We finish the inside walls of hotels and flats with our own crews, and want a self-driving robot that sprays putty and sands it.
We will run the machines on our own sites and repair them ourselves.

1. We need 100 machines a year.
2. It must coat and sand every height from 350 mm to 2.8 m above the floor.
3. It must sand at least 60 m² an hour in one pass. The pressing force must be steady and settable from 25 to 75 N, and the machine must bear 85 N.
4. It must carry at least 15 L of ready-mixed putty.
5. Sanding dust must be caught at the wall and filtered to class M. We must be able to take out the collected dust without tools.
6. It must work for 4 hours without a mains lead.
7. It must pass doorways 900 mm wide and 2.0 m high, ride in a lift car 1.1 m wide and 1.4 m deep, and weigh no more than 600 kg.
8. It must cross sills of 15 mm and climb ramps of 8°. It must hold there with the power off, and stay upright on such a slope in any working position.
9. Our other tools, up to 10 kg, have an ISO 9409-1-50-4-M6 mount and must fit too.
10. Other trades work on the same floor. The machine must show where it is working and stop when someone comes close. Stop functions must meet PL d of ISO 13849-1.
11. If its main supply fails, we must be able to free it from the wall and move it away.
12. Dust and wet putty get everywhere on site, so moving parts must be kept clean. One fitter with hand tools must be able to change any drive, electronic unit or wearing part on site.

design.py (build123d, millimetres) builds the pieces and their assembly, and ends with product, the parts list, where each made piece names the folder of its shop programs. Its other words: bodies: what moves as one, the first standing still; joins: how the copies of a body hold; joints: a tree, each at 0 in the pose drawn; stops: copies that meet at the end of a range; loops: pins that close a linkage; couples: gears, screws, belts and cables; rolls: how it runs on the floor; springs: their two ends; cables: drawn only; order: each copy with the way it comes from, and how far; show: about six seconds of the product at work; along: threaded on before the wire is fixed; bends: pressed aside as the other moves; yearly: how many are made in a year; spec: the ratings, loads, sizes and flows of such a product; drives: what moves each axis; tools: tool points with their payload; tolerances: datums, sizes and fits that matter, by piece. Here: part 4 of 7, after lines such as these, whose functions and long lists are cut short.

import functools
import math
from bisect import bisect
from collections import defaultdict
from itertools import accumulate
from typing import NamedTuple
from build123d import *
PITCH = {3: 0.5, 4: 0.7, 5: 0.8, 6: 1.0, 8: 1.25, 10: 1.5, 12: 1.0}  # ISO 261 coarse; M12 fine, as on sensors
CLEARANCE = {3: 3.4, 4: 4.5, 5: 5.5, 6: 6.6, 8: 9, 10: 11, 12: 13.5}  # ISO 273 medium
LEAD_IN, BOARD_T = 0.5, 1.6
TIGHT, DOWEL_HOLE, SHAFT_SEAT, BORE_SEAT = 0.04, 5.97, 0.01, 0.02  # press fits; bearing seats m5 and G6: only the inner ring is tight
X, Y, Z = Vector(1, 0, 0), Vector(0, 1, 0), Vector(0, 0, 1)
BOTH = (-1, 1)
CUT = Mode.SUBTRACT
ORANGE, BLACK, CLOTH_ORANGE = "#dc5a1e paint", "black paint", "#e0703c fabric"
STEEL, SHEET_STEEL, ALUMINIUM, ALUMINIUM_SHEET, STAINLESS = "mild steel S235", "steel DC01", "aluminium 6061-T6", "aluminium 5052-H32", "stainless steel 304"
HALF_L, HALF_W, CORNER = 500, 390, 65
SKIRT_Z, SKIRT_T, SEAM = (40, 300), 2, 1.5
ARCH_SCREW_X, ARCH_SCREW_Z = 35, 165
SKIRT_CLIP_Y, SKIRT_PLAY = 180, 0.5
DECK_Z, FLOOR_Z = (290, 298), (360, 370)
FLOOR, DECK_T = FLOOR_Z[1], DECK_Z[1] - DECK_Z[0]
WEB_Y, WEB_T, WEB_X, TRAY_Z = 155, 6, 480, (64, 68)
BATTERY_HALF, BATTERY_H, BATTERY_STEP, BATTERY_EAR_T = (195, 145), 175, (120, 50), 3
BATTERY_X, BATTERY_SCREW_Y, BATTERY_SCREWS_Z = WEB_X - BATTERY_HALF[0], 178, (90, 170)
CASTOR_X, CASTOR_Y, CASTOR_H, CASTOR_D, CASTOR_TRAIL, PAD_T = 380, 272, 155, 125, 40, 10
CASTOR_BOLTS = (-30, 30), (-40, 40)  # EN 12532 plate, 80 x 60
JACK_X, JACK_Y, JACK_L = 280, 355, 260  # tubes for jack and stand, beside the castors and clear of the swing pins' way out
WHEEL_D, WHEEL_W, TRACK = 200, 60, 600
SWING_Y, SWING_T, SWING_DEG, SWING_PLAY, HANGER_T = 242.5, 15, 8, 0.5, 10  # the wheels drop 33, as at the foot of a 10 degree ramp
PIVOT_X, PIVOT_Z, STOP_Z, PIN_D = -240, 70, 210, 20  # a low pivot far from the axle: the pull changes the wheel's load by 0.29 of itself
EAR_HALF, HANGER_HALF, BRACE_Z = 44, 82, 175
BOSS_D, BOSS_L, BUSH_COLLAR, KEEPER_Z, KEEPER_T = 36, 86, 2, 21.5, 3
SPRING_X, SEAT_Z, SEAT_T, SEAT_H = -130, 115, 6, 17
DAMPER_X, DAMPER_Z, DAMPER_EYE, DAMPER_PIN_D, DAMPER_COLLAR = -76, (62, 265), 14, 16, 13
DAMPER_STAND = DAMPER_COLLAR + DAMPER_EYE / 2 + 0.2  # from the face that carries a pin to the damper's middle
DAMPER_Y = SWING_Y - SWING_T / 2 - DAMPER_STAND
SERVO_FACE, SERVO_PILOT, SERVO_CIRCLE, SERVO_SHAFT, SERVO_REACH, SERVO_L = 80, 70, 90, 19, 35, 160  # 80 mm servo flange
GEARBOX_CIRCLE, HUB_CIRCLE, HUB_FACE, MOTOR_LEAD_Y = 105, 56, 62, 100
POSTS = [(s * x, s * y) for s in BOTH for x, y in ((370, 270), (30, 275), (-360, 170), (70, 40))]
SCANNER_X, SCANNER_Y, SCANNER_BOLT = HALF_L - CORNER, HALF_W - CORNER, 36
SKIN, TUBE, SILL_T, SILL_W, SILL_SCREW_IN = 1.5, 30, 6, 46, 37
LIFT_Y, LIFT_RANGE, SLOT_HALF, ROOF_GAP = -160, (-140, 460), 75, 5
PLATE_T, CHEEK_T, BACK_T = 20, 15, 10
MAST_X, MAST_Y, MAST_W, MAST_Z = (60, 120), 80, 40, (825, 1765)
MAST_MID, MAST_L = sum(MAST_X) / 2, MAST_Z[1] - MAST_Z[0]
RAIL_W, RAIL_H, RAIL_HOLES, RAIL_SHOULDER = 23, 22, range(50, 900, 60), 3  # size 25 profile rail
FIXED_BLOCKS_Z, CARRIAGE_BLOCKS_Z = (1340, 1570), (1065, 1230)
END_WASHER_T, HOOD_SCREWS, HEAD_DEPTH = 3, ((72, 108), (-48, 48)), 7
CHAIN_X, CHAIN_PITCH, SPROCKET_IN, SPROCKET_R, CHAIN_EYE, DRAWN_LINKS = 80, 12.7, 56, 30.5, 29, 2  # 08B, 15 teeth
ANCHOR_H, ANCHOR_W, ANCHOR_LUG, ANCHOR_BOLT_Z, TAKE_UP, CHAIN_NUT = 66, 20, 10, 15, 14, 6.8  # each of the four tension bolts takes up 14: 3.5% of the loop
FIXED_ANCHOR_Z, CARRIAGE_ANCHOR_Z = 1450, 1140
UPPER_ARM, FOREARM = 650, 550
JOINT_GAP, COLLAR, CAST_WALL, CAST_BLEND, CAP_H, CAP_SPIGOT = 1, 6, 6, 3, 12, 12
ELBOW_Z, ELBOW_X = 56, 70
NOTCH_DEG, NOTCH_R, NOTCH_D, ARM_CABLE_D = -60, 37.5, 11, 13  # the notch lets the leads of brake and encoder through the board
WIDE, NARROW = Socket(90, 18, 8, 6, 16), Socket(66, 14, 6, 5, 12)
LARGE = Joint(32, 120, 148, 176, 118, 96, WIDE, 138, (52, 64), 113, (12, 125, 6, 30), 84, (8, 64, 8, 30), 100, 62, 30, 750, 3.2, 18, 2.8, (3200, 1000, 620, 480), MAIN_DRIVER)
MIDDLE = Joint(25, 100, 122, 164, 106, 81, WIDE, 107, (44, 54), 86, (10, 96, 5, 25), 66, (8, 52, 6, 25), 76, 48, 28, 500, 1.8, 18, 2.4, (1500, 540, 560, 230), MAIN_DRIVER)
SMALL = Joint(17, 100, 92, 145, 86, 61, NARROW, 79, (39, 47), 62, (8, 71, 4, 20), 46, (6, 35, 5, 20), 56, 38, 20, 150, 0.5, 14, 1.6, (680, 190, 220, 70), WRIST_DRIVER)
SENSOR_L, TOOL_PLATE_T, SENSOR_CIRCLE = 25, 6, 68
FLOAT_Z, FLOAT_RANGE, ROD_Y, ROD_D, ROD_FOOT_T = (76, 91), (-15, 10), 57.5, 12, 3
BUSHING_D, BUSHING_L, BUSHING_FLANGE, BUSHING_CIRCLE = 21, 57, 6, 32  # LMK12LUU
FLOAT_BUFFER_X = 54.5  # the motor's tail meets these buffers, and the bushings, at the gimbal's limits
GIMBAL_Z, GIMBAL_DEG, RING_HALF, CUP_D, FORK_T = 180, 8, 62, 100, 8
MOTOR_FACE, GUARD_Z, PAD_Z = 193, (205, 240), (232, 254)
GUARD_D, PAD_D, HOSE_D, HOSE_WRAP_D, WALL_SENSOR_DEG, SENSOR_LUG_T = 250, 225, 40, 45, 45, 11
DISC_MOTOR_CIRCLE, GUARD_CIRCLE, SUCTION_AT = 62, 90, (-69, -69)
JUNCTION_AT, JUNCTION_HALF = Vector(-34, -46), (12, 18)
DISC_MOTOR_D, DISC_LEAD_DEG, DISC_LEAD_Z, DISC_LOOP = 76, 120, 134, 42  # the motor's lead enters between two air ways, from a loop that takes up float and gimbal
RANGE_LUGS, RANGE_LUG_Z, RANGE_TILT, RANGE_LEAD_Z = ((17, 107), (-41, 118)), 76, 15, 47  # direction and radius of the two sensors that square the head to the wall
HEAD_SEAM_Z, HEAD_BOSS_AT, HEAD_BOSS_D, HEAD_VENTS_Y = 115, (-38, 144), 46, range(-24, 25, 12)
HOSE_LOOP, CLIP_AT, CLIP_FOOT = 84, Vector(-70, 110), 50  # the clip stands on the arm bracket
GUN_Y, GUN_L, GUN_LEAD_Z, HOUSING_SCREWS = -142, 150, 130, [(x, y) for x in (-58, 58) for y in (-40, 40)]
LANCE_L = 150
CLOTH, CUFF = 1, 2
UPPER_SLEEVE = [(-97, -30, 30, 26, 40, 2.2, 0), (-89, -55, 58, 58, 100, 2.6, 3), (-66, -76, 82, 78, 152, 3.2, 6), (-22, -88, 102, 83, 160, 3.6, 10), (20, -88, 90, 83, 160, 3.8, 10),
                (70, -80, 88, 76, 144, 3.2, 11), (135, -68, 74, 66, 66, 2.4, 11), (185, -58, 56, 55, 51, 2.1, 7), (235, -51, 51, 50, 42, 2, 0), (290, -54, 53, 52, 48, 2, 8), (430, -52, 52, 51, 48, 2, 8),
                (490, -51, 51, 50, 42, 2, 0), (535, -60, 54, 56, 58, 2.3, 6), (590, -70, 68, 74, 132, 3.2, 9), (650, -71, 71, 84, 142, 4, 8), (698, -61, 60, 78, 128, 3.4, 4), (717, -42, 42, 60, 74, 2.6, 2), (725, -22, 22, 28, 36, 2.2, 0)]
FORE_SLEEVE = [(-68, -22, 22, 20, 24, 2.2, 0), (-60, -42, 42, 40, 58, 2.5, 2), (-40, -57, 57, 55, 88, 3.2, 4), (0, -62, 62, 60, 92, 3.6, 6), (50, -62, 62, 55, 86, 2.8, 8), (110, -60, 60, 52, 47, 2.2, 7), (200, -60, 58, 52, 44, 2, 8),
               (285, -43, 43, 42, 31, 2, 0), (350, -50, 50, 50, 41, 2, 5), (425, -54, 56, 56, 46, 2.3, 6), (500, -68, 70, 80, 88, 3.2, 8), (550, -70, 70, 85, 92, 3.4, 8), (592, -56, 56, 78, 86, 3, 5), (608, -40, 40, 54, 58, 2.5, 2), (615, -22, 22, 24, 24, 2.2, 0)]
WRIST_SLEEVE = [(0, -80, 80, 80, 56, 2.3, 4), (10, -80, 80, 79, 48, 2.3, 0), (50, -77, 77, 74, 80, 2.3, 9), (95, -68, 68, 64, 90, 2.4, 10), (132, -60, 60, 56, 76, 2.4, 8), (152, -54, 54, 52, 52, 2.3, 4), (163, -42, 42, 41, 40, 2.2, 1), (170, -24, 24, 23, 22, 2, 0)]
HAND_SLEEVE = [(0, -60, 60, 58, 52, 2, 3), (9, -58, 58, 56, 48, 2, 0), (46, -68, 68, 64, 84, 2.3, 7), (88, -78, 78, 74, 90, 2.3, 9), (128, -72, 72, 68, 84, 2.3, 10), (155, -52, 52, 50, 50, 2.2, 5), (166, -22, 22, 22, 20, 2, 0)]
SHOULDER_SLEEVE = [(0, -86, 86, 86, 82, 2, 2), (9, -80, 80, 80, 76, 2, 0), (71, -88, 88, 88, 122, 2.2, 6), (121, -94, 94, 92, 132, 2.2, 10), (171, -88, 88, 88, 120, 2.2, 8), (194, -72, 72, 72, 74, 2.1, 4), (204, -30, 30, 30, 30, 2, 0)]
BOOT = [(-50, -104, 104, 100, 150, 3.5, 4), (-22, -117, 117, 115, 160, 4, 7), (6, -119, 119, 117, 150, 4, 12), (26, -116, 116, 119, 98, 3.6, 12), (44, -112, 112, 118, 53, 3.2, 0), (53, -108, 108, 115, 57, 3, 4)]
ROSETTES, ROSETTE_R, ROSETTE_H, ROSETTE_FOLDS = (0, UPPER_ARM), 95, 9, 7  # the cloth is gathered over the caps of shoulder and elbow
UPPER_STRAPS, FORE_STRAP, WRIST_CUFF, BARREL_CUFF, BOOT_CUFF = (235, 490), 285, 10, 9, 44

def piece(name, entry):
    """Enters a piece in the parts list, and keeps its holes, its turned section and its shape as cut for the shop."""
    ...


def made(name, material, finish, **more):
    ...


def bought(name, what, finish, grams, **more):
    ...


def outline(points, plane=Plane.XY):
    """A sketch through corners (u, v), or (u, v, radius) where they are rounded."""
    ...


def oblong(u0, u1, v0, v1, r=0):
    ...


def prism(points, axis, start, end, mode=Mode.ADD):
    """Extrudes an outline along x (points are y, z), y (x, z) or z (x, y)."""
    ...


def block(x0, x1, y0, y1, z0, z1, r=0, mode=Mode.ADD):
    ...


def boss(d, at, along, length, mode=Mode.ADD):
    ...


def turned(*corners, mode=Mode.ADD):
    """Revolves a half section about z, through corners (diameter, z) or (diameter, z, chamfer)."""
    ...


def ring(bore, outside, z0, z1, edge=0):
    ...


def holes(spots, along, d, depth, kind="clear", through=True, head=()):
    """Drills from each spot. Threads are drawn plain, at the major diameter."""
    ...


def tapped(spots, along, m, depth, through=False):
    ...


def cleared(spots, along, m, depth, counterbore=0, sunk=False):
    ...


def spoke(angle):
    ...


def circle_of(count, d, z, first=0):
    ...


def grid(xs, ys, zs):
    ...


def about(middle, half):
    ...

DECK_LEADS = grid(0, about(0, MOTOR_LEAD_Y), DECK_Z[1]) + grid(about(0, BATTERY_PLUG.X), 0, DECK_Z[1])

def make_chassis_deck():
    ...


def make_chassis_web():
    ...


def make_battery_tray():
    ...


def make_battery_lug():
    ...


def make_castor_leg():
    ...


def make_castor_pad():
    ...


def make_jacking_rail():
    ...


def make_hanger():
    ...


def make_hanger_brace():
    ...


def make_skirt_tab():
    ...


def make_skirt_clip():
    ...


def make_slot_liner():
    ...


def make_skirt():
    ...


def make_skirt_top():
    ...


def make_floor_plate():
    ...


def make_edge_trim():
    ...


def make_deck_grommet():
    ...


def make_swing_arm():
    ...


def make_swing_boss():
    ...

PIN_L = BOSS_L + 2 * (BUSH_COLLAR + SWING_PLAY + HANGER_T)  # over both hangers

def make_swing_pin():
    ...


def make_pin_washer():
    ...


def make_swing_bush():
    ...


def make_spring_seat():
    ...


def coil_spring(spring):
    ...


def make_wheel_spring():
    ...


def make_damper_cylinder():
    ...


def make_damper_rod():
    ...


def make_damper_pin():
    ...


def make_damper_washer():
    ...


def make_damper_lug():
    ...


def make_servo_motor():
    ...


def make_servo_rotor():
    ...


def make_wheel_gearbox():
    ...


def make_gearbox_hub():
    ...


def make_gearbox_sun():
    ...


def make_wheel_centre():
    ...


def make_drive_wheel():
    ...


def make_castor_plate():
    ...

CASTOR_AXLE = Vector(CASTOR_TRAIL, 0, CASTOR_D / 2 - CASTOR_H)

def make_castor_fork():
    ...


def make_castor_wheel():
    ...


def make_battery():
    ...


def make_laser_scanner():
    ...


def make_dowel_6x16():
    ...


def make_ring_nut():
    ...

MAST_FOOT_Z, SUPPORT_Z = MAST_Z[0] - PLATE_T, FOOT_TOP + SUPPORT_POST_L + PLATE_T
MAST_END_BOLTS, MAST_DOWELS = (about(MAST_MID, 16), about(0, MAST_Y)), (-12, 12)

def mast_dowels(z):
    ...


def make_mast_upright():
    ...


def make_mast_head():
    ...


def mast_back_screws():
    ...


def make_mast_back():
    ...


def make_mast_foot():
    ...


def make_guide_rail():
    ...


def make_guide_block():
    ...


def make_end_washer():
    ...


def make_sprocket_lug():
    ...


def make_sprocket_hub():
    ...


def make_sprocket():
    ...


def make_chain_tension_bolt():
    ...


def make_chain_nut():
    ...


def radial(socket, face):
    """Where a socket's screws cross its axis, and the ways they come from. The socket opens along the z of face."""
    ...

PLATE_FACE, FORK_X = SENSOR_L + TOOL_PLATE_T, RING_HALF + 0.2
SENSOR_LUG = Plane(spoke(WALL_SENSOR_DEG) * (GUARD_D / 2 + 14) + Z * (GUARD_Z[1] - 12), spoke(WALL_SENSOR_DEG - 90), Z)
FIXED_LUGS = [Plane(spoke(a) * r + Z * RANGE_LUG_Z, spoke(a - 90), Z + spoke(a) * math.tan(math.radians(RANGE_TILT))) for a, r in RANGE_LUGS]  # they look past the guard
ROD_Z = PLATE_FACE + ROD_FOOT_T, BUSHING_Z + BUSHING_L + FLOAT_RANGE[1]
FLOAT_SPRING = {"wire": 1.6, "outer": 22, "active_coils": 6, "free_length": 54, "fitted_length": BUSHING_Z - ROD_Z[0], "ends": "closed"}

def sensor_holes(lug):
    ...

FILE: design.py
@made("Tool plate", ALUMINIUM, BLACK)
def make_tool_plate():
    with BuildPart() as plate:
        side = [(78, 78, 42), (78, -70, 30), (32, -100, 20), (32, GUN_Y - 30, 20)]
        prism(side + [(-c[0], *c[1:]) for c in side[::-1]], "z", SENSOR_L, PLATE_FACE)
        holes([(0, 0, PLATE_FACE)], -Z, 25, TOOL_PLATE_T, "ream")
        holes([(0, GUN_Y, PLATE_FACE)], -Z, 24, TOOL_PLATE_T)
        cleared(circle_of(4, SENSOR_CIRCLE, PLATE_FACE) + grid((-20, 20), GUN_Y, PLATE_FACE), -Z, 5, TOOL_PLATE_T)
        cleared(grid(0, about(0, ROD_Y), PLATE_FACE), -Z, 6, TOOL_PLATE_T)
        cleared([(x, y, PLATE_FACE) for x, y in HOUSING_SCREWS] + [JUNCTION_AT + p for p in grid(0, (-12, 12), PLATE_FACE)], -Z, 4, TOOL_PLATE_T)
    return plate.part


@bought("Junction box", "sealed junction box with terminals, 60 V 20 A, two leads in and five out", "black plastic", 45)
def make_junction_box():
    with BuildPart() as junction:
        block(*about(0, JUNCTION_HALF[0]), *about(0, JUNCTION_HALF[1]), 0, 45, 3)
        tapped(grid(0, (-12, 12), 0), Z, 4, 8)
    return junction.part


@bought("Float rod", f"hardened and ground linear shaft 12 x {ROD_Z[1] - ROD_Z[0]}, tapped M6 at both ends", "steel", 85)
def make_float_rod():
    with BuildPart() as rod:
        ring(0, ROD_D, *ROD_Z, LEAD_IN)
        for z, way in zip(ROD_Z, (Z, -Z)):
            tapped([Z * z], way, 6, 13)
    return rod.part


@made("Rod foot", "steel C45", "blackened steel")
def make_rod_foot():
    with BuildPart() as foot:  # also centres the spring
        turned((CLEARANCE[6], 0), (26, 0, LEAD_IN), (26, ROD_FOOT_T, LEAD_IN), (18, ROD_FOOT_T), (18, 14, 1), (ROD_D - TIGHT, 14, LEAD_IN), (ROD_D - TIGHT, ROD_FOOT_T), (CLEARANCE[6], ROD_FOOT_T))
    return foot.part


@bought("Stop washer", "washer 6.4 x 20 x 2", "zinc steel", 4, material=STEEL)
def make_stop_washer():
    with BuildPart() as washer:
        ring(6.4, 20, 0, 2)
    return washer.part


@made("Float spring", "spring steel", "blackened steel")
def make_float_spring():
    return coil_spring(FLOAT_SPRING)


@bought("Float buffer", "rubber buffer 15 x 30 with M5 stud", "black rubber", 9, threads=[{"male": True, "d": 5, "pitch": 0.8, "from": [0, 0, 0], "to": [0, 0, 7]}])
def make_float_buffer():
    with BuildPart() as buffer:
        end = PLATE_FACE - FLOAT_Z[0] - FLOAT_RANGE[0]
        turned((0, end), (15, end, 1), (15, 0), (5, 0), (5, 7, LEAD_IN), (0, 7))
    return buffer.part


@bought("Float bushing", "flanged linear ball bushing LMK12LUU, sealed", "steel", 105)
def make_float_bushing():
    with BuildPart() as bushing:
        block(-16, 16, -16, 16, 0, BUSHING_FLANGE, 4)
        boss(BUSHING_D - 0.02, (0, 0, 0), Z, BUSHING_L)
        boss(ROD_D + 0.04, (0, 0, 0), Z, BUSHING_L, CUT)
        cleared(circle_of(4, BUSHING_CIRCLE, 0, 45), Z, 4, BUSHING_FLANGE)
    return bushing.part


def bushing_screws(z):
    return [p + Y * y for y in about(0, ROD_Y) for p in circle_of(4, BUSHING_CIRCLE, z, 45)]


@bought("Gimbal bush", "sintered bronze bush 6 x 8 x 8", "bronze", 1, material="sintered bronze")
def make_gimbal_bush():
    with BuildPart() as bush:  # the bore is made last: each pair is sized in line with a mandrel once it is pressed into the ring
        ring(6.04, 8 + TIGHT, 0, 8, 0.2)
    return bush.part


@made("Float plate", ALUMINIUM, BLACK)
def make_float_plate():
    with BuildPart() as plate:
        t = FLOAT_Z[1] - FLOAT_Z[0]
        side = [(16, ROD_Y + 16, 4), (16, 18, 12), (FORK_X, 18), (FORK_X, -18), (16, -18, 12), (16, -ROD_Y - 16, 4)]
        prism(side + [(-c[0], *c[1:]) for c in side[::-1]], "z", *FLOAT_Z)
        holes(grid(0, about(0, ROD_Y), FLOAT_Z[0]), Z, BUSHING_D, t, "ream")
        tapped(bushing_screws(FLOAT_Z[0]), Z, 4, 8)
        tapped(grid(about(0, FLOAT_BUFFER_X), 0, FLOAT_Z[0]), Z, 5, t, True)
        for s in BOTH:
            tapped(grid(s * FORK_X, (-10, 10), sum(FLOAT_Z) / 2), X * -s, 5, 10)
    return plate.part


@made("Fork arm", ALUMINIUM, BLACK)
def make_fork_arm():
    with BuildPart() as arm:
        prism([(-18, FLOAT_Z[0], 2), (18, FLOAT_Z[0], 2), (12, GIMBAL_Z + 11, 9), (-12, GIMBAL_Z + 11, 9)], "x", FORK_X, FORK_X + FORK_T)
        holes([(FORK_X + FORK_T, 0, GIMBAL_Z)], -X, DOWEL_HOLE, FORK_T, "ream")
        cleared(grid(FORK_X + FORK_T, (-10, 10), sum(FLOAT_Z) / 2), -X, 5, FORK_T, sunk=True)
    return arm.part


@made("Gimbal ring", ALUMINIUM, BLACK)
def make_gimbal_ring():
    with BuildPart() as gimbal:
        inner = CUP_D / 2 + 3, CUP_D / 2 + 0.3
        block(*about(0, RING_HALF), *about(0, RING_HALF), -7.5, 7.5, 52)
        block(*about(0, inner[0]), *about(0, inner[1]), -7.5, 7.5, 43, CUT)
        for way, r in ((X, inner[0]), (-X, inner[0]), (Y, inner[1]), (-Y, inner[1])):
            holes([way * RING_HALF], -way, 8, RING_HALF - r, "ream")
    return gimbal.part


@made("Motor cup", ALUMINIUM, BLACK)
def make_motor_cup():
    with BuildPart() as cup:
        z0 = GIMBAL_Z - 10
        turned((78, z0, LEAD_IN), (CUP_D, z0, LEAD_IN), (CUP_D, GUARD_Z[0], LEAD_IN), (40, GUARD_Z[0]), (40, MOTOR_FACE, LEAD_IN), (78, MOTOR_FACE))
        cleared(circle_of(4, DISC_MOTOR_CIRCLE, GUARD_Z[0]), -Z, 5, GUARD_Z[0] - MOTOR_FACE, sunk=True)
        tapped(circle_of(4, GUARD_CIRCLE, GUARD_Z[0], 45), -Z, 5, 10)
        for s in BOTH:
            holes([(0, s * CUP_D / 2, GIMBAL_Z)], Y * -s, DOWEL_HOLE, 11.3, "ream")
    return cup.part


DISC_MOTOR = "fan-cooled brushless gear motor 48 V 600 W, 9900 rpm through a 6:1 planetary stage, 3.3 N m at 1650 rpm, with Hall sensors and thermistor"


@bought("Disc motor", DISC_MOTOR, "black paint", 1200)
def make_disc_motor():
    with BuildPart() as motor:
        turned((0, -84), (DISC_MOTOR_D, -84, 4), (DISC_MOTOR_D, 0, 1), (39.96, 0), (39.96, 4, LEAD_IN), (17, 4), (17, -14), (52, -14), (52, -74), (0, -74))
        for a in range(15, 360, 30):  # the fan's air goes in at the tail, along the sealed stator, and out before the cup
            boss(7, spoke(a) * 31 - Z * 84, Z, 54, CUT)
            boss(8, spoke(a) * 31 - Z * 34, spoke(a), 8, CUT)
        tapped(circle_of(4, DISC_MOTOR_CIRCLE, 0), -Z, 5, 10)
    return motor.part


@bought("Disc rotor", DISC_MOTOR, "steel", 500)
def make_disc_rotor():
    with BuildPart() as shaft:
        end = PAD_Z[0] - MOTOR_FACE - 1
        turned((0, -73.9), (51, -73.9), (51, -14.1), (16.95, -14.1), (16.95, 14), (13.98, 14), (13.98, end, LEAD_IN), (0, end))
        block(6, 8, -6, 6, 16, end, mode=CUT)  # flat for the set screw
        tapped([(0, 0, end)], -Z, 6, 14)
    return shaft.part


@made("Pad spindle", "aluminium 7075-T6", "aluminium")
def make_pad_spindle():
    with BuildPart() as hub:
        z0 = MOTOR_FACE + 14
        turned((14, z0, LEAD_IN), (30, z0, LEAD_IN), (30, PAD_Z[0] - 8), (60, PAD_Z[0] - 8, LEAD_IN), (60, PAD_Z[0], LEAD_IN), (14, PAD_Z[0]))
        tapped([(15, 0, z0 + 9)], -X, 5, 8.6, True)
        holes(grid(0, (-22, 22), PAD_Z[0]), -Z, DOWEL_HOLE, 8, "ream")
    return hub.part


def set_screw(length):
    with BuildPart() as screw:
        turned((0, 0), (5, 0), (5, -length, 0.6), (0, -length))
        prism([(p.X, p.Y) for p in circle_of(6, 2.9, 0)], "z", -2.3, 0, CUT)
    return screw.part


@piece("Set screw", {"bought": "ISO4026 M5x8"})
def make_set_screw():
    return set_screw(8)


@piece("Short set screw", {"bought": "ISO4026 M5x5"})
def make_short_set_screw():
    return set_screw(5)


@bought("Sanding pad", "sanding pad 225 with hook-and-loop face and suction holes", "dark grey plastic", 320)
def make_sanding_pad():
    with BuildPart() as pad:
        turned((6.6, PAD_Z[0]), (90, PAD_Z[0]), (PAD_D, PAD_Z[0] + 7), (PAD_D, PAD_Z[1]), (20, PAD_Z[1]), (20, PAD_Z[0] + 9), (6.6, PAD_Z[0] + 9))
        for p in grid(0, (-22, 22), PAD_Z[0]):
            boss(6.2, p, Z, 9, CUT)
        for p in circle_of(8, 130, PAD_Z[1]):
            boss(14, p, -Z, 22, CUT)
    return pad.part


@bought("Abrasive disc", "abrasive disc 225, grit 180, self-gripping back", "#b8a48c plastic", 25)
def make_abrasive_disc():
    with BuildPart() as disc:
        ring(20, PAD_D, PAD_Z[1], PAD_Z[1] + 1)
        for p in circle_of(8, 130, PAD_Z[1]):
            boss(14, p, Z, 1, CUT)
    return disc.part


@made("Disc guard", "PA12", "black plastic")
def make_disc_guard():
    with BuildPart() as guard:
        (z0, z1), r = GUARD_Z, GUARD_D / 2
        revolve(outline([(32, z0), (75, z0, 40), (r, z0 + 12, 12), (r, z1), (32, z1)], Plane.XZ), Axis.Z)
        boss(38, (*SUCTION_AT, z0 - 35), Z, 55)
        for a in range(30, 360, 60):  # ribs
            extrude(outline([(56, z0 + 1), (56, z0 - 5), (80, z0 - 4), (r - 10, z0 + 9), (r - 10, z0 + 12)], Plane((0, 0, 0), spoke(a), spoke(a - 90))), amount=2, both=True)
        extrude(outline(oblong(-16, 16, -18, 12, 3), SENSOR_LUG), amount=SENSOR_LUG_T)
        revolve(outline([(0, z0 + 4), (75, z0 + 4, 36), (r - 4, z0 + 15, 9), (r - 4, z1), (0, z1)], Plane.XZ), Axis.Z, mode=CUT)
        boss(32, (*SUCTION_AT, z0 - 35), Z, 60, CUT)
        boss(GUARD_D - 6.4, Z * (z1 - 7), Z, 3, CUT)  # groove for the brush ring's bead
        cleared(circle_of(4, GUARD_CIRCLE, z0, 45), Z, 5, 4)
        sensor_holes(SENSOR_LUG)
    return guard.part


@bought("Brush ring", "nylon brush ring 250 with snap bead", "grey plastic", 60, material="PA6")
def make_brush_ring():
    with BuildPart() as brush:
        d, rim = GUARD_D - 8, GUARD_Z[1]
        turned((d - 6, rim - 8), (d - 1, rim - 8), (d + 1.4, rim - 4.5), (d + 1.4, rim - 4), (d, rim - 4), (d, rim), (d + 6, rim), (d + 12, PAD_Z[1]), (d + 2, PAD_Z[1]), (d - 6, rim))
    return brush.part


@bought("Wall sensor", "laser distance sensor 24 V 1 W", "black plastic", 45)
def make_wall_sensor():
    with BuildPart() as sensor:
        block(-15, 15, -10, 10, -36, 0, 3)
        tapped(grid((-10, 10), 0, 0), -Z, 3, 6)
    return sensor.part


HOUSING_ROWS = [(PLATE_FACE, 78, 78, 80, 42), (100, 84, 87, 98, 50), (150, 92, 98, 106, 70), (170, 96, 102, 108, 81)]  # z, half width, top, bottom, corner; the rim clears the guard over all of float and gimbal


def housing_form(wall):
    return loft([outline(oblong(wall - w, w - wall, wall - low, top - wall, r - wall), Plane.XY.offset(z)) for z, w, top, low, r in HOUSING_ROWS], mode=Mode.PRIVATE)


@made("Head housing", "PA12", "black plastic")
def make_head_housing():
    with BuildPart() as shell:
        add(housing_form(-1))
        block(-150, 150, -150, 150, *about(HEAD_SEAM_Z, 2), mode=Mode.INTERSECT)  # the bead round its waist
        add(housing_form(0))
        boss(HEAD_BOSS_D, (70, *HEAD_BOSS_AT), X, 28)
        boss(HEAD_BOSS_D - 12, (98, *HEAD_BOSS_AT), -X, 1.5, CUT)
        for lug in FIXED_LUGS:
            extrude(outline(oblong(-16, 16, -34, 12, 3), lug), amount=SENSOR_LUG_T)
            sensor_holes(lug)
        add(housing_form(2.5), mode=CUT)
        for x, y in HOUSING_SCREWS:
            block(*sorted((math.copysign(52, x), math.copysign(77, x))), *about(y, 6), PLATE_FACE, PLATE_FACE + 10, 1)
            boss(5, (x, y, PLATE_FACE), Z, 10, CUT)
        for y in HEAD_VENTS_Y:  # the motor's air comes in here, away from the dust
            prism(oblong(*about(y, 2.5), 50, 105, 2), "x", -100, -70, CUT)
            prism(oblong(*about(y, 2.5), 50, 105, 2), "y", -110, -70, CUT)
        boss(HOSE_D + 26, (*SUCTION_AT, 60), Z, 140, CUT)
        boss(12, (0, 0, GUN_LEAD_Z), -Y, 120, CUT)
        for a, r in RANGE_LUGS:
            boss(7, Z * RANGE_LEAD_Z, spoke(a), r, CUT)
    return shell.part


@piece("Insert", {"bought": "INSERT M4x6"})
def make_insert():
    with BuildPart() as insert:
        ring(4, 5, -6, 0)
    return insert.part


@bought("Spray gun", "automatic airless spray gun 25 MPa with 24 V 10 W solenoid valve, shut by its spring", BLACK, 810)
def make_spray_gun():
    with BuildPart() as gun:
        turned((0, -26), (22, -26, 1), (22, 0), (56, 0, 2), (56, 112, 3), (44, 112), (44, 122), (50, 122), (50, GUN_L, 4), (0, GUN_L))
        tapped(grid((-20, 20), 0, 0), Z, 5, 12)
        for z, way in ((-26, Z), (GUN_L, -Z)):
            tapped([Z * z], way, 12, 12)
    return gun.part


GUN_THREAD = [{"male": True, "d": 12, "pitch": PITCH[12], "from": [0, 0, 0], "to": [0, 0, -10]}]


@bought("Gun plug", "blanking plug M12 x 1, 25 MPa", "blackened steel", 50, threads=GUN_THREAD)
def make_gun_plug():
    with BuildPart() as plug:  # keeps the dust out of the gun while the robot sands
        turned((0, -10), (12, -10, 1), (12, 0), (20, 0), (16, 22), (0, 22))
    return plug.part


@bought("Spray lance", "airless tip extension 150, M12 x 1, 25 MPa, with carbide tip and tip guard", "stainless steel", 190, threads=GUN_THREAD)
def make_spray_lance():
    with BuildPart() as lance:  # takes the plug's place for spraying, with its tip 77 ahead of the brush; parked behind the side door
        turned((4, -10), (12, -10, 1), (12, 0), (20, 0), (20, 14, 2), (12, 14), (12, LANCE_L - 20), (26, LANCE_L - 20, 2), (26, LANCE_L), (40, LANCE_L + 20), (36, LANCE_L + 20), (22, LANCE_L), (4, LANCE_L))
    return lance.part


@bought("Gun elbow", "high-pressure swivel elbow M12", "blackened steel", 70, threads=[{"male": True, "d": 12, "pitch": PITCH[12], "from": [0, 0, 0], "to": [0, 0, 10]}])
def make_gun_elbow():
    with BuildPart() as elbow:
        block(-11, 11, -11, 11, -22, 0, 3)
        boss(12, (0, 0, 0), Z, 10)
        boss(16, (0, 0, -11), -X, 30)
    return elbow.part


# ================================================================ Sleeve
def eased(rows):
    """Rows at even steps along the outline, on curves through the given ones that never overshoot them."""
    steps = [math.hypot(b[0] - a[0], max(abs(v - u) for u, v in zip(a[1:4], b[1:4]))) for a, b in zip(rows, rows[1:])]
    rates = [[(v - u) / h for u, v in zip(a, b)] for a, b, h in zip(rows, rows[1:], steps)]
    slopes = [rates[0], *([2 * p * q / (p + q) if p * q > 0 else 0 for p, q in zip(a, b)] for a, b in zip(rates, rates[1:])), rates[-1]]
    out, step = [], 16 if sum(steps) > 500 else 9
    for k, h in enumerate(steps):
        count = max(1, round(h / step))
        for t in (i / count for i in range(count)):
            out.append([(1 + 2 * t) * (1 - t) ** 2 * a + t * (1 - t) ** 2 * h * p + t * t * (3 - 2 * t) * b + t * t * (t - 1) * h * q for a, b, p, q in zip(rows[k], rows[k + 1], slopes[k], slopes[k + 1])])
    return out + [list(rows[-1])]


def arch(x, y0, y1, high, full, fold, twist, count=24):
    """Points over one half of the sleeve at x. The folds run along the link and wander by twist."""
    fine = [Vector(x, (y0 + y1) / 2 + (y1 - y0) / 2 * math.copysign(abs(c) ** (2 / full), c), high * abs(s) ** (2 / full) * (0 < k < 120))
            for k in range(121) for c, s in [(math.cos(k * math.pi / 120), math.sin(k * math.pi / 120))]]
    run, points = [0, *accumulate((b - a).length for a, b in zip(fine, fine[1:]))], [fine[0]]
    for k in range(1, count):
        share = k / count
        i = bisect(run, run[-1] * share) - 1
        along = (fine[i + 1] - fine[i]).normalized()
        wave = math.sin(9 * math.pi * share + twist * x + 1.2 * math.sin(x / 55 + 5 * share))
        steep = 0.25 + 0.75 * abs(along.Y)
        points.append(fine[i] + along * (run[-1] * share - run[i]) + Z * (fold * (0.3 + 0.7 * wave) * steep * math.sin(math.pi * share) ** 0.5))
    return points + [fine[-1]]


def gathered(row, rosettes):
    """Raises folds that run out from each rosette's middle, and fade toward the seams."""
    def rise(p, x):
        r, angle = math.hypot(p.X - x, p.Y), math.atan2(p.Y, p.X - x)
        return ROSETTE_H * math.sin(math.pi * min(r / ROSETTE_R, 1)) ** 2 * math.sin(ROSETTE_FOLDS * angle / 2) ** 2 * min(p.Z / 70, 1) ** 2
    return [p + Z * sum(rise(p, x) for x in rosettes) for p in row]


def cloth_form(rows, side, twist, out=0.0, below=20, rosettes=()):
    """The solid under one half of a sleeve, or with out the one that the cloth's outside bounds. side: 0 the outer half, 1 the inner one, lying turned over."""
    rows = eased([(x, *((-y1, -y0) if side else (y0, y1)), high[side], full, fold) for x, y0, y1, *high, full, fold in rows])
    closed = [rows[k][2] - rows[k][1] < 70 for k in (0, -1)]
    for k, way in ((0, -1), (-1, 1)):
        if not closed[k]:
            end, near = rows[k], rows[k - way]
            rows.insert(len(rows) * -k, [a + (a - b) * 0.5 * (i < 4) for i, (a, b) in enumerate(zip(end, near))])
    net, wires = [gathered(arch(*r, twist), rosettes) for r in rows], []
    for i, row in enumerate(net):
        before, after = net[max(i - 1, 0)], net[min(i + 1, len(net) - 1)]
        normals = [(row[min(k + 1, len(row) - 1)] - row[max(k - 1, 0)]).cross(after[k] - before[k]).normalized() for k in range(len(row))]
        shift = -1 if i == 0 and closed[0] else 1 if i == len(net) - 1 and closed[1] else sum(n.X for n in normals) / len(normals)
        points = [p + (X * shift + Vector(0, n.Y, n.Z) * ((1 - n.X * shift) / (1 - n.X ** 2))) * out for p, n in zip(row, normals)]
        a, b = points[0], points[-1] = [Vector(p.X, p.Y, -2) for p in (points[0], points[-1])]
        wires.append(Wire([Edge.make_spline(points, parameters=list(range(len(points)))), *Wire.make_polygon([b, b - Z * below, a - Z * below, a], close=False).edges()]))
    return Solid.make_loft(wires)


SLEEVES = {  # rows, twist of the folds, height at which the inner half meets the next link, and its collars there (place, bore)
    "Upper arm": (UPPER_SLEEVE, 0.006, MIDDLE.port_z, [(0, LARGE.barrel + 4), (UPPER_ARM, MIDDLE.barrel + 4)]),
    "Forearm": (FORE_SLEEVE, 0.01, ELBOW_Z - 0.5, [(0, WIDE.d + 2 * CAST_WALL + 4), (FOREARM, SMALL.barrel + 4)]),
    "Wrist": (WRIST_SLEEVE, 0.07, SMALL.port_x + 8, [(SMALL.port_z, SMALL.barrel + 4)]),
    "Hand": (HAND_SLEEVE, -0.06, SMALL.port_x - 0.5, [(SMALL.port_z, SMALL.barrel - 8)]),
    "Shoulder": (SHOULDER_SLEEVE, 0.02, LARGE.port_x + 7.5, [(LARGE.port_z, LARGE.barrel + 4)]),
    "Boot": (BOOT, 0.02, 110, []),
}


def sleeve_form(name, side, out=0.0, below=20):
    """The inner half lies flat against the next link, and hugs each joint with a collar."""
    rows, twist, trim, collars = SLEEVES[name]
    with BuildPart(mode=Mode.PRIVATE) as form:
        add(cloth_form(rows, side, twist, out, below, ROSETTES if (name, side) == ("Upper arm", 0) else ()))
        if side and collars:
            block(-200, 800, -200, 200, trim - 4 + out, 200, mode=CUT)
            for x, d in collars:
                boss(d + 2 * out, (x, 0, 5), Z, trim)
    return form.part


def sleeve_half(name, side):
    rows, _, trim, _ = SLEEVES[name]
    ends = [r[0] + way * 5 * (r[2] - r[1] < 70) for r, way in ((rows[0], -1), (rows[-1], 1))]
    with BuildPart() as half:
        add(sleeve_form(name, side, CLOTH, 5))
        block(*ends, -200, 200, 0, trim if side else 200, mode=Mode.INTERSECT)
        add(sleeve_form(name, side), mode=CUT)
    return half.part


@made("Upper arm sleeve outer", "fabric", CLOTH_ORANGE)
def make_upper_arm_sleeve_outer():
    return sleeve_half("Upper arm", 0)


@made("Upper arm sleeve inner", "fabric", CLOTH_ORANGE)
def make_upper_arm_sleeve_inner():
    return sleeve_half("Upper arm", 1)


@made("Forearm sleeve outer", "fabric", CLOTH_ORANGE)
def make_forearm_sleeve_outer():
    return sleeve_half("Forearm", 0)


@made("Forearm sleeve inner", "fabric", CLOTH_ORANGE)
def make_forearm_sleeve_inner():
    return sleeve_half("Forearm", 1)


@made("Wrist sleeve outer", "fabric", CLOTH_ORANGE)
def make_wrist_sleeve_outer():
    return sleeve_half("Wrist", 0)


@made("Wrist sleeve inner", "fabric", CLOTH_ORANGE)
def make_wrist_sleeve_inner():
    return sleeve_half("Wrist", 1)


@made("Hand sleeve outer", "fabric", CLOTH_ORANGE)
def make_hand_sleeve_outer():
    return sleeve_half("Hand", 0)


@made("Hand sleeve inner", "fabric", CLOTH_ORANGE)
def make_hand_sleeve_inner():
    return sleeve_half("Hand", 1)


@made("Shoulder sleeve outer", "fabric", CLOTH_ORANGE)
def make_shoulder_sleeve_outer():
    return sleeve_half("Shoulder", 0)


@made("Shoulder sleeve inner", "fabric", CLOTH_ORANGE)
def make_shoulder_sleeve_inner():
    return sleeve_half("Shoulder", 1)


@made("Boot sleeve outer", "fabric", CLOTH_ORANGE)
def make_boot_sleeve_outer():
    return sleeve_half("Boot", 0)


@made("Boot sleeve inner", "fabric", CLOTH_ORANGE)
def make_boot_sleeve_inner():
    return sleeve_half("Boot", 1)


def strap(rows, x):
    _, _, half, outer, inner, *_ = next(r for r in rows if r[0] == x)
    with BuildPart() as tie:
        for more, mode in ((CLOTH + 2, Mode.ADD), (CLOTH + 0.05, CUT)):
            with BuildSketch(Plane.YZ):
                with BuildLine():
                    add(Edge.make_ellipse(half + more, outer + more, start_angle=0, end_angle=180))
                    add(Edge.make_ellipse(half + more, inner + more, start_angle=180, end_angle=360))
                make_face()
            extrude(amount=4, both=True, mode=mode)
    return tie.part


def cuff(d):
    with BuildPart() as band:
        ring(d, d + 2 * CUFF, -4, 4)
    return band.part

@bought("Cuff 148", "elastic cuff band 8 x 2 for 148", "black rubber", 3, material="rubber")
def make_cuff_148():
    return cuff(148)


@bought("Cuff 102", "elastic cuff band 8 x 2 for 102", "black rubber", 3, material="rubber")
def make_cuff_102():
    return cuff(102)


@bought("Cuff 92", "elastic cuff band 8 x 2 for 92", "black rubber", 3, material="rubber")
def make_cuff_92():
    return cuff(92)


@bought("Cuff 80", "elastic cuff band 8 x 2 for 80", "black rubber", 3, material="rubber")
def make_cuff_80():
    return cuff(80)


@bought("Cuff 58", "elastic cuff band 8 x 2 for 58", "black rubber", 3, material="rubber")
def make_cuff_58():
    return cuff(58)


@bought("Upper arm strap", "webbing tie 8 x 400", "#a8482a fabric", 6, material="fabric")
def make_upper_arm_strap():
    return strap(UPPER_SLEEVE, UPPER_STRAPS[0])


@bought("Forearm strap", "webbing tie 8 x 320", "#a8482a fabric", 5, material="fabric")
def make_forearm_strap():
    return strap(FORE_SLEEVE, FORE_STRAP)


@bought("Hose loop", "webbing loop 8 x 270", "black fabric", 4, material="fabric")
def make_hose_loop():
    return cuff(HOSE_LOOP)


def loop_place(rows, x, angle):
    """Where a hose loop is sewn to the strap at x."""
    _, _, half, outer, inner, *_ = next(r for r in rows if r[0] == x)
    a, b, way = half + CLOTH + 2, (outer if angle < 180 else inner) + CLOTH + 2, spoke(angle)
    return facing(Vector(x, a * way.X, b * way.Y) + Vector(0, way.X / a, way.Y / b).normalized() * (HOSE_LOOP / 2 + CUFF), X)


def stand_off_clip(d):
    with BuildPart() as clip:
        ring(d, d + 4, 0, 15)
        block(-7.5, 7.5, -CLIP_FOOT - 8, -d / 2 - 0.5, 0, 2)
        cleared([Y * -CLIP_FOOT], Z, 6, 2)
    return clip.part


@bought("Hose clip", "rubber-lined stand-off clip 40 x 15 for M6", "zinc steel", 22)
def make_hose_clip():
    return stand_off_clip(HOSE_D)


@bought("Cable clip", "rubber-lined stand-off clip 13 x 15 for M6", "zinc steel", 14)
def make_cable_clip():
    return stand_off_clip(ARM_CABLE_D)


# ================================================================ Places, joins and order of assembly
places, bodies = defaultdict(list), defaultdict(list, base=[])
joins, joints, stops, loops, couples, drives, springs, bends, cables, wheels = ([] for _ in range(10))
HERE, ABOUT_TURN = Location(), Rot(0, 0, 180)


def facing(at, z, x=None):
    return Plane(origin=at, x_dir=x, z_dir=z).location


def screw_name(kind, m, length):
    """The sander shakes the whole robot, so every screw is set with medium thread lock, which also seals the holes that go through."""
    return f"{kind} screw M{m}x{length}, thread lock"


class Bench:
    """A group of pieces that is built in order. Places and ways are given in the group's own frame."""

    def __init__(self, name, body, frame=HERE):
        self.name, self.body, self.frame, self.steps = name, body, frame, []

    def point(self, p):
        return [round(v, 4) for v in (self.frame * Pos(Vector(p))).position]

    def way(self, v):
        return [round(a, 7) + 0.0 for a in (self.frame * Pos(Vector(v).normalized())).position - self.frame.position]

    def place(self, name, spot=HERE, body=None):
        places[name].append(self.frame * (spot if isinstance(spot, Location) else Pos(Vector(spot))))
        bodies[body or self.body].append(copy := f"{name}-{len(places[name])}")
        return copy

    def step(self, copies, way, travel=0):
        """way: where the copies come from, a list of moves from their place outward, or how a band is laid in place."""
        if isinstance(way, str):
            how = {"in_place": way}
        elif isinstance(way, list):
            how = {"path": [[round(a * move.length, 4) for a in self.way(move)] for move in way]}
        else:
            how = {"from": self.way(way), "travel": travel} if self.steps else {}
        self.steps.append({"put": copies, **how})

    def put(self, make, spot=HERE, way=Z, travel=300, body=None, **held):
        copy = self.place(make.name, spot, body)
        self.step([copy], way, travel)
        for kind, others in held.items():
            joins.extend([copy, other, kind] for other in ([others] if isinstance(others, str) else others))
        return copy

    def unit(self, parts, spot=HERE, way=Z, travel=300):
        """A bought unit: (piece, body) or (piece, body, place in the unit) for each of its parts."""
        copies = [self.place(p[0].name, spot * (p[2] if len(p) > 2 else HERE), p[1]) for p in parts]
        self.step(copies, way, travel)
        return copies

    def screws(self, kind, m, length, spots, way, body=None, travel=0, path=None):
        self.step([self.place(screw_name(kind, m, length), facing(p, way), body) for p in spots], path or way, travel or length + 10)

    def socket_screws(self, socket, face, body=None):
        middle, ways = radial(socket, face)
        for way in ways:
            self.screws("Sunk", socket.m, socket.screw, [middle + way * (socket.d / 2 + CAST_WALL)], way, body)

    def fitting(self, make, at, way, x=X, nut_path=None, nut=make_ring_nut):
        copy = self.put(make, facing(at, way, x), way, 60)
        self.put(nut, facing(Vector(at) - way * SKIN, way, x), nut_path or -way, 70)
        return copy

    def mount(self, group, way=Z, travel=300):
        self.steps.append({"group": group.name, "steps": group.steps})
        self.step(["@" + group.name], way, travel)

    def joint(self, name, kind, on, moves, at, axis, span=None, **words):
        joints.append({"name": name, "type": kind, "on": on, "moves": moves, "at": self.point(at), "axis": self.way(axis), **({"range": list(span)} if span else {}), **words})


def weld_chassis(b):
    deck = b.put(make_chassis_deck)
    webs = [b.put(make_chassis_web, turn * Pos(0, WEB_Y), -Z, weld=deck) for turn in (HERE, ABOUT_TURN)]
    for turn, sides in ((HERE, webs[::-1]), (ABOUT_TURN, webs)):
        b.put(make_battery_tray, turn * Pos(BATTERY_X, 0), -Z, weld=webs)
        b.put(make_skirt_tab, turn * Pos(0, SKIRT_T - HALF_W), -Z, weld=deck)
        liner = b.put(make_slot_liner, turn, weld=deck)
        for s, web in zip(BOTH, sides):
            b.put(make_battery_lug, turn * Pos(0, s * BATTERY_SCREW_Y), -Z, weld=web)
            b.put(make_skirt_clip, turn * Pos(0, s * SKIRT_CLIP_Y, SKIRT_Z[1] + SKIRT_PLAY), weld=liner)
    for middle in about(0, SWING_Y):
        hangers = [b.put(make_hanger, (PIVOT_X, y, 0), -Z, weld=deck) for y in about(middle, (PIN_L - HANGER_T) / 2)]
        b.put(make_hanger_brace, (PIVOT_X - HANGER_HALF, middle, 0), -X, weld=[deck, *hangers])
    for y in about(0, DAMPER_Y - DAMPER_STAND - HANGER_T / 2):
        b.put(make_damper_lug, (DAMPER_X, y, 0), -Z, weld=deck)
    for p in grid(about(0, CASTOR_X), about(0, CASTOR_Y), CASTOR_H):
        leg = b.put(make_castor_leg, p + Z * PAD_T, -Z, weld=deck)
        b.put(make_castor_pad, Pos(p) * (HERE if p.Y > 0 else ABOUT_TURN), -Z, weld=[leg, webs[p.Y < 0]])
    for p in grid(about(0, JACK_X), about(0, JACK_Y), DECK_Z[0] - TUBE / 2):
        b.put(make_jacking_rail, facing(p - X * (JACK_L / 2), X, Y), -Z, weld=deck)
    for p in DECK_LEADS:
        b.put(make_deck_grommet, p, snap=deck)


def bolt_damper(b, eye, way):
    end = eye + way * (DAMPER_STAND - DAMPER_COLLAR)
    b.put(make_damper_washer, facing(end, way), way, 60)
    b.screws("Cap", 10, 40, [end + way * 2], way)


def fit_wheel_unit(robot, s, side):
    swing, wheel, motor, out = f"{side} swing arm", f"{side} wheel", f"{side} wheel rotor", Y * s
    b, middle = Bench(f"{side} wheel unit", swing), Y * (s * SWING_Y)
    inner, outer = (Plane(middle + out * t + Z * (WHEEL_D / 2), X * -s, out) for t in about(0, SWING_T / 2))
    on = lambda face, points: [face.from_local_coords(p) for p in points]
    arm, pivot = b.put(make_swing_arm, middle), middle + Vector(PIVOT_X, 0, PIVOT_Z)
    sleeve = b.put(make_swing_boss, facing(pivot, Y), out, weld=arm)
    for way in (out, -out):
        b.put(make_swing_bush, facing(pivot + way * (BOSS_L / 2), way), way, press=sleeve)
    _, hub, sun = b.unit([(make_wheel_gearbox, swing), (make_gearbox_hub, wheel), (make_gearbox_sun, motor)], outer.location, out)
    b.screws("Cap", 6, 20, on(outer, circle_of(8, GEARBOX_CIRCLE, 10, 22.5)), out)
    servo = b.unit([(make_servo_motor, swing), (make_servo_rotor, motor)], inner.location, -out)
    b.screws("Cap", 6, 20, on(inner, circle_of(4, SERVO_CIRCLE, -10, 45)), -out)
    wheels.append([wheel, b.unit([(make_wheel_centre, wheel), (make_drive_wheel, wheel)], outer.location, out)[1]])
    b.screws("Cap", 8, 20, on(outer, circle_of(6, HUB_CIRCLE, HUB_FACE + 8)), out, wheel)
    low, high = (middle + Vector(SPRING_X, 0, z) for z in (SEAT_Z, DECK_Z[0]))
    b.put(make_spring_seat, low)
    b.screws("Cap", 8, 30, [low + Z * SEAT_H], Z)
    damper, rod, (foot, top) = f"{side} damper", f"{side} damper rod", grid(DAMPER_X, s * DAMPER_Y, DAMPER_Z)
    b.put(make_damper_pin, facing(foot + out * DAMPER_STAND, -out), -out)
    b.unit([(make_damper_cylinder, damper, Pos(top)), (make_damper_rod, rod, Pos(foot))], way=-out)
    bolt_damper(b, foot, -out)
    b.put(make_damper_pin, facing(top - out * DAMPER_STAND, out), -out, body="base")
    robot.put(make_spring_seat, facing(high, -Z), -Z)
    robot.screws("Cap", 8, 25, [high - Z * SEAT_H], -Z)
    springs.append({"copy": robot.put(make_wheel_spring, low + Z * SEAT_T, -Z), "from": ["base", b.point(high - Z * SEAT_T)], "to": [swing, b.point(low + Z * SEAT_T)]})
    robot.mount(b, -Z)
    for z in (PIVOT_Z, STOP_Z):
        face = middle + Vector(PIVOT_X, 0, z) + out * (PIN_L / 2)
        pin = robot.put(make_swing_pin, facing(face, -out), out)
        robot.put(make_pin_washer, facing(face + Z * KEEPER_Z, out), [Z * 5, out * 150])  # its rim lies in the pin's groove
        robot.screws("Cap", 8, 12, [face + Z * KEEPER_Z + out * KEEPER_T], out)
    bolt_damper(robot, top, out)
    b.joint(swing, "hinge", "base", swing, pivot, Y, about(0, SWING_DEG))
    b.joint(damper, "hinge", "base", damper, top, Y)
    b.joint(rod, "slide", damper, rod, top - Z * 135, Z)
    loops.append({"between": [rod, swing], "at": b.point(foot), "axis": b.way(Y)})
    b.joint(wheel, "hinge", swing, wheel, outer.from_local_coords((0, 0, 45)), Y)
    b.joint(motor, "hinge", swing, motor, inner.origin, Y)
    stops.extend({"joint": swing, "at": end, "between": [arm, pin]} for end in about(0, SWING_DEG))
    couples.append({"follows": motor, "drive": wheel, "ratio": 40, "between": [sun, hub], "unit": True})
    drives.append({"joint": wheel, "by": servo, "rated": 75, "peak": 120, "speed": 288, "brake": True})


def build_base(robot):
    weld_chassis(robot)
    for s, side in zip(BOTH, ("left", "right")):
        fit_wheel_unit(robot, s, side)
        robot.put(make_battery, Rot(0, 0, 90 - 90 * s) * Pos(BATTERY_X, 0, TRAY_Z[1]), X * s, 450)
        robot.screws("Button", 6, 12, grid(s * (WEB_X + BATTERY_EAR_T), about(0, BATTERY_SCREW_Y), BATTERY_SCREWS_Z), X * s)
    for k, p in enumerate(grid(about(0, CASTOR_X), about(0, CASTOR_Y), CASTOR_H), 1):
        fork, wheel = f"castor {k} swivel", f"castor {k} wheel"
        wheels.append([wheel, robot.unit([(make_castor_plate, "base"), (make_castor_fork, fork), (make_castor_wheel, wheel, facing(CASTOR_AXLE, Y))], Pos(p), -Z)[2]])
        robot.screws("Cap", 10, 16, [p + q for q in grid(*CASTOR_BOLTS, -6)], -Z, travel=170)
        robot.joint(fork, "hinge", "base", fork, p - Z * 15, Z)
        robot.joint(wheel, "hinge", fork, wheel, p + CASTOR_AXLE, Y)
    for name, turn, s in (("rear skirt", HERE, 1), ("front skirt", ABOUT_TURN, -1)):
        b = Bench(name, "base", turn)
        b.put(make_skirt_top, weld=b.put(make_skirt))
        robot.mount(b, X * s, 550)
        for side in BOTH:
            robot.screws("Button", 6, 12, [(s * ARCH_SCREW_X, side * HALF_W, ARCH_SCREW_Z)], Y * side)
    robot.step([robot.place("Slot post", (x, y, DECK_Z[1])) for x, y in POSTS], Z, 100)
    robot.put(make_edge_trim, glue=robot.put(make_floor_plate))
    robot.screws("Sunk", 8, 80, [(x, y, FLOOR) for x, y in POSTS], Z)
    for s in BOTH:
        robot.put(make_laser_scanner, (s * SCANNER_X, -s * SCANNER_Y, FLOOR))
        robot.screws("Cap", 5, 16, grid(about(s * SCANNER_X, SCANNER_BOLT), about(-s * SCANNER_Y, SCANNER_BOLT), FLOOR + 6), Z)


LIFT = Pos(0, LIFT_Y)


def chain_end(side, s):
    """The seat of a tension bolt. side: 1 on the column, -1 on the carriage; s: 1 for the upper chain, -1 for the lower one."""
    return facing((CHAIN_X + side * SPROCKET_R, 0, (FIXED_ANCHOR_Z if side > 0 else CARRIAGE_ANCHOR_Z) + s * ANCHOR_H / 2), Z * s, X)


def fit_tension_bolt(anchor, side, s):
    b = Bench(f"{anchor.name}, {'upper' if s > 0 else 'lower'} tension bolt", anchor.body, LIFT * chain_end(side, s))
    b.put(make_chain_tension_bolt)
    b.put(make_chain_nut, HERE, -Z, 40)
    anchor.mount(b, Z * s, 30)
    anchor.put(make_chain_nut, chain_end(side, s) * Pos(0, 0, -ANCHOR_LUG - CHAIN_NUT), [Z * (-12 * s), X * (-40 * side)])


def build_mast():
    """The middle column with its rails, and the blocks that come on them."""
    b = Bench("middle column", "mast", LIFT)
    foot = b.put(make_mast_foot, (0, 0, MAST_FOOT_Z))
    uprights = [b.put(make_mast_upright, spot) for spot in (Pos(MAST_MID, MAST_Y, MAST_Z[0]), Pos(MAST_MID, -MAST_Y, MAST_Z[1]) * Rot(180, 0, 0))]
    b.screws("Cap", 8, 25, grid(*MAST_END_BOLTS, MAST_FOOT_Z + 9), -Z)
    b.put(make_mast_head, (0, 0, MAST_Z[1]))
    b.screws("Cap", 8, 25, grid(*MAST_END_BOLTS, MAST_Z[1] + PLATE_T - 9), Z)
    for z, way in zip(MAST_Z, (-Z, Z)):  # the frame is set true on a surface plate, then reamed and dowelled
        for p in mast_dowels(z - 8):
            b.put(make_dowel_6x16, p, way, 40, press=uprights[p.Y < 0])
    for name, z, s in (("lower sprocket", MAST_Z[0], 1), ("upper sprocket", MAST_Z[1], -1)):
        idler, axle = Bench(name + " on its lug", "mast", LIFT), Vector(CHAIN_X, 0, z + s * SPROCKET_IN)
        idler.put(make_sprocket_lug, Pos(CHAIN_X, 0, z) * Rot(0, 90 - 90 * s, 0))
        idler.unit([(make_sprocket_hub, "mast"), (make_sprocket, name)], facing(axle, Y), -Y)
        idler.screws("Cap", 10, 40, [axle - Y * 10], -Y)
        idler.joint(name, "hinge", "mast", name, axle, Y)  # an idler; the chain turns it
        b.mount(idler, -X)
        b.screws("Cap", 8, 25, grid(about(CHAIN_X, 11), 20, z - s * (PLATE_T - 9)), Z * -s)
    for s in BOTH:
        for seat, out in ((Vector(MAST_X[0], s * MAST_Y), -X), (Vector(MAST_MID, s * (MAST_Y + MAST_W / 2)), Y * s)):
            b.put(make_guide_rail, facing(seat + Z * MAST_Z[0], Z, out), out)
            b.screws("Cap", 6, 25, [seat + out * (RAIL_H - 9) + Z * (MAST_Z[0] + z) for z in RAIL_HOLES], out)
        for z in FIXED_BLOCKS_Z:
            b.put(make_guide_block, facing(seat + Z * z, Z, out), Z, 550, "base")
    b.put(make_mast_back, HERE, X)
    b.screws("Sunk", 4, 12, mast_back_screws(), X)
    return b, foot


def keep_pulley(b, end, body):
    b.put(make_end_washer, end, -Z, body=body)
    b.screws("Button", 6, 16, [end - Z * END_WASHER_T], -Z, body)
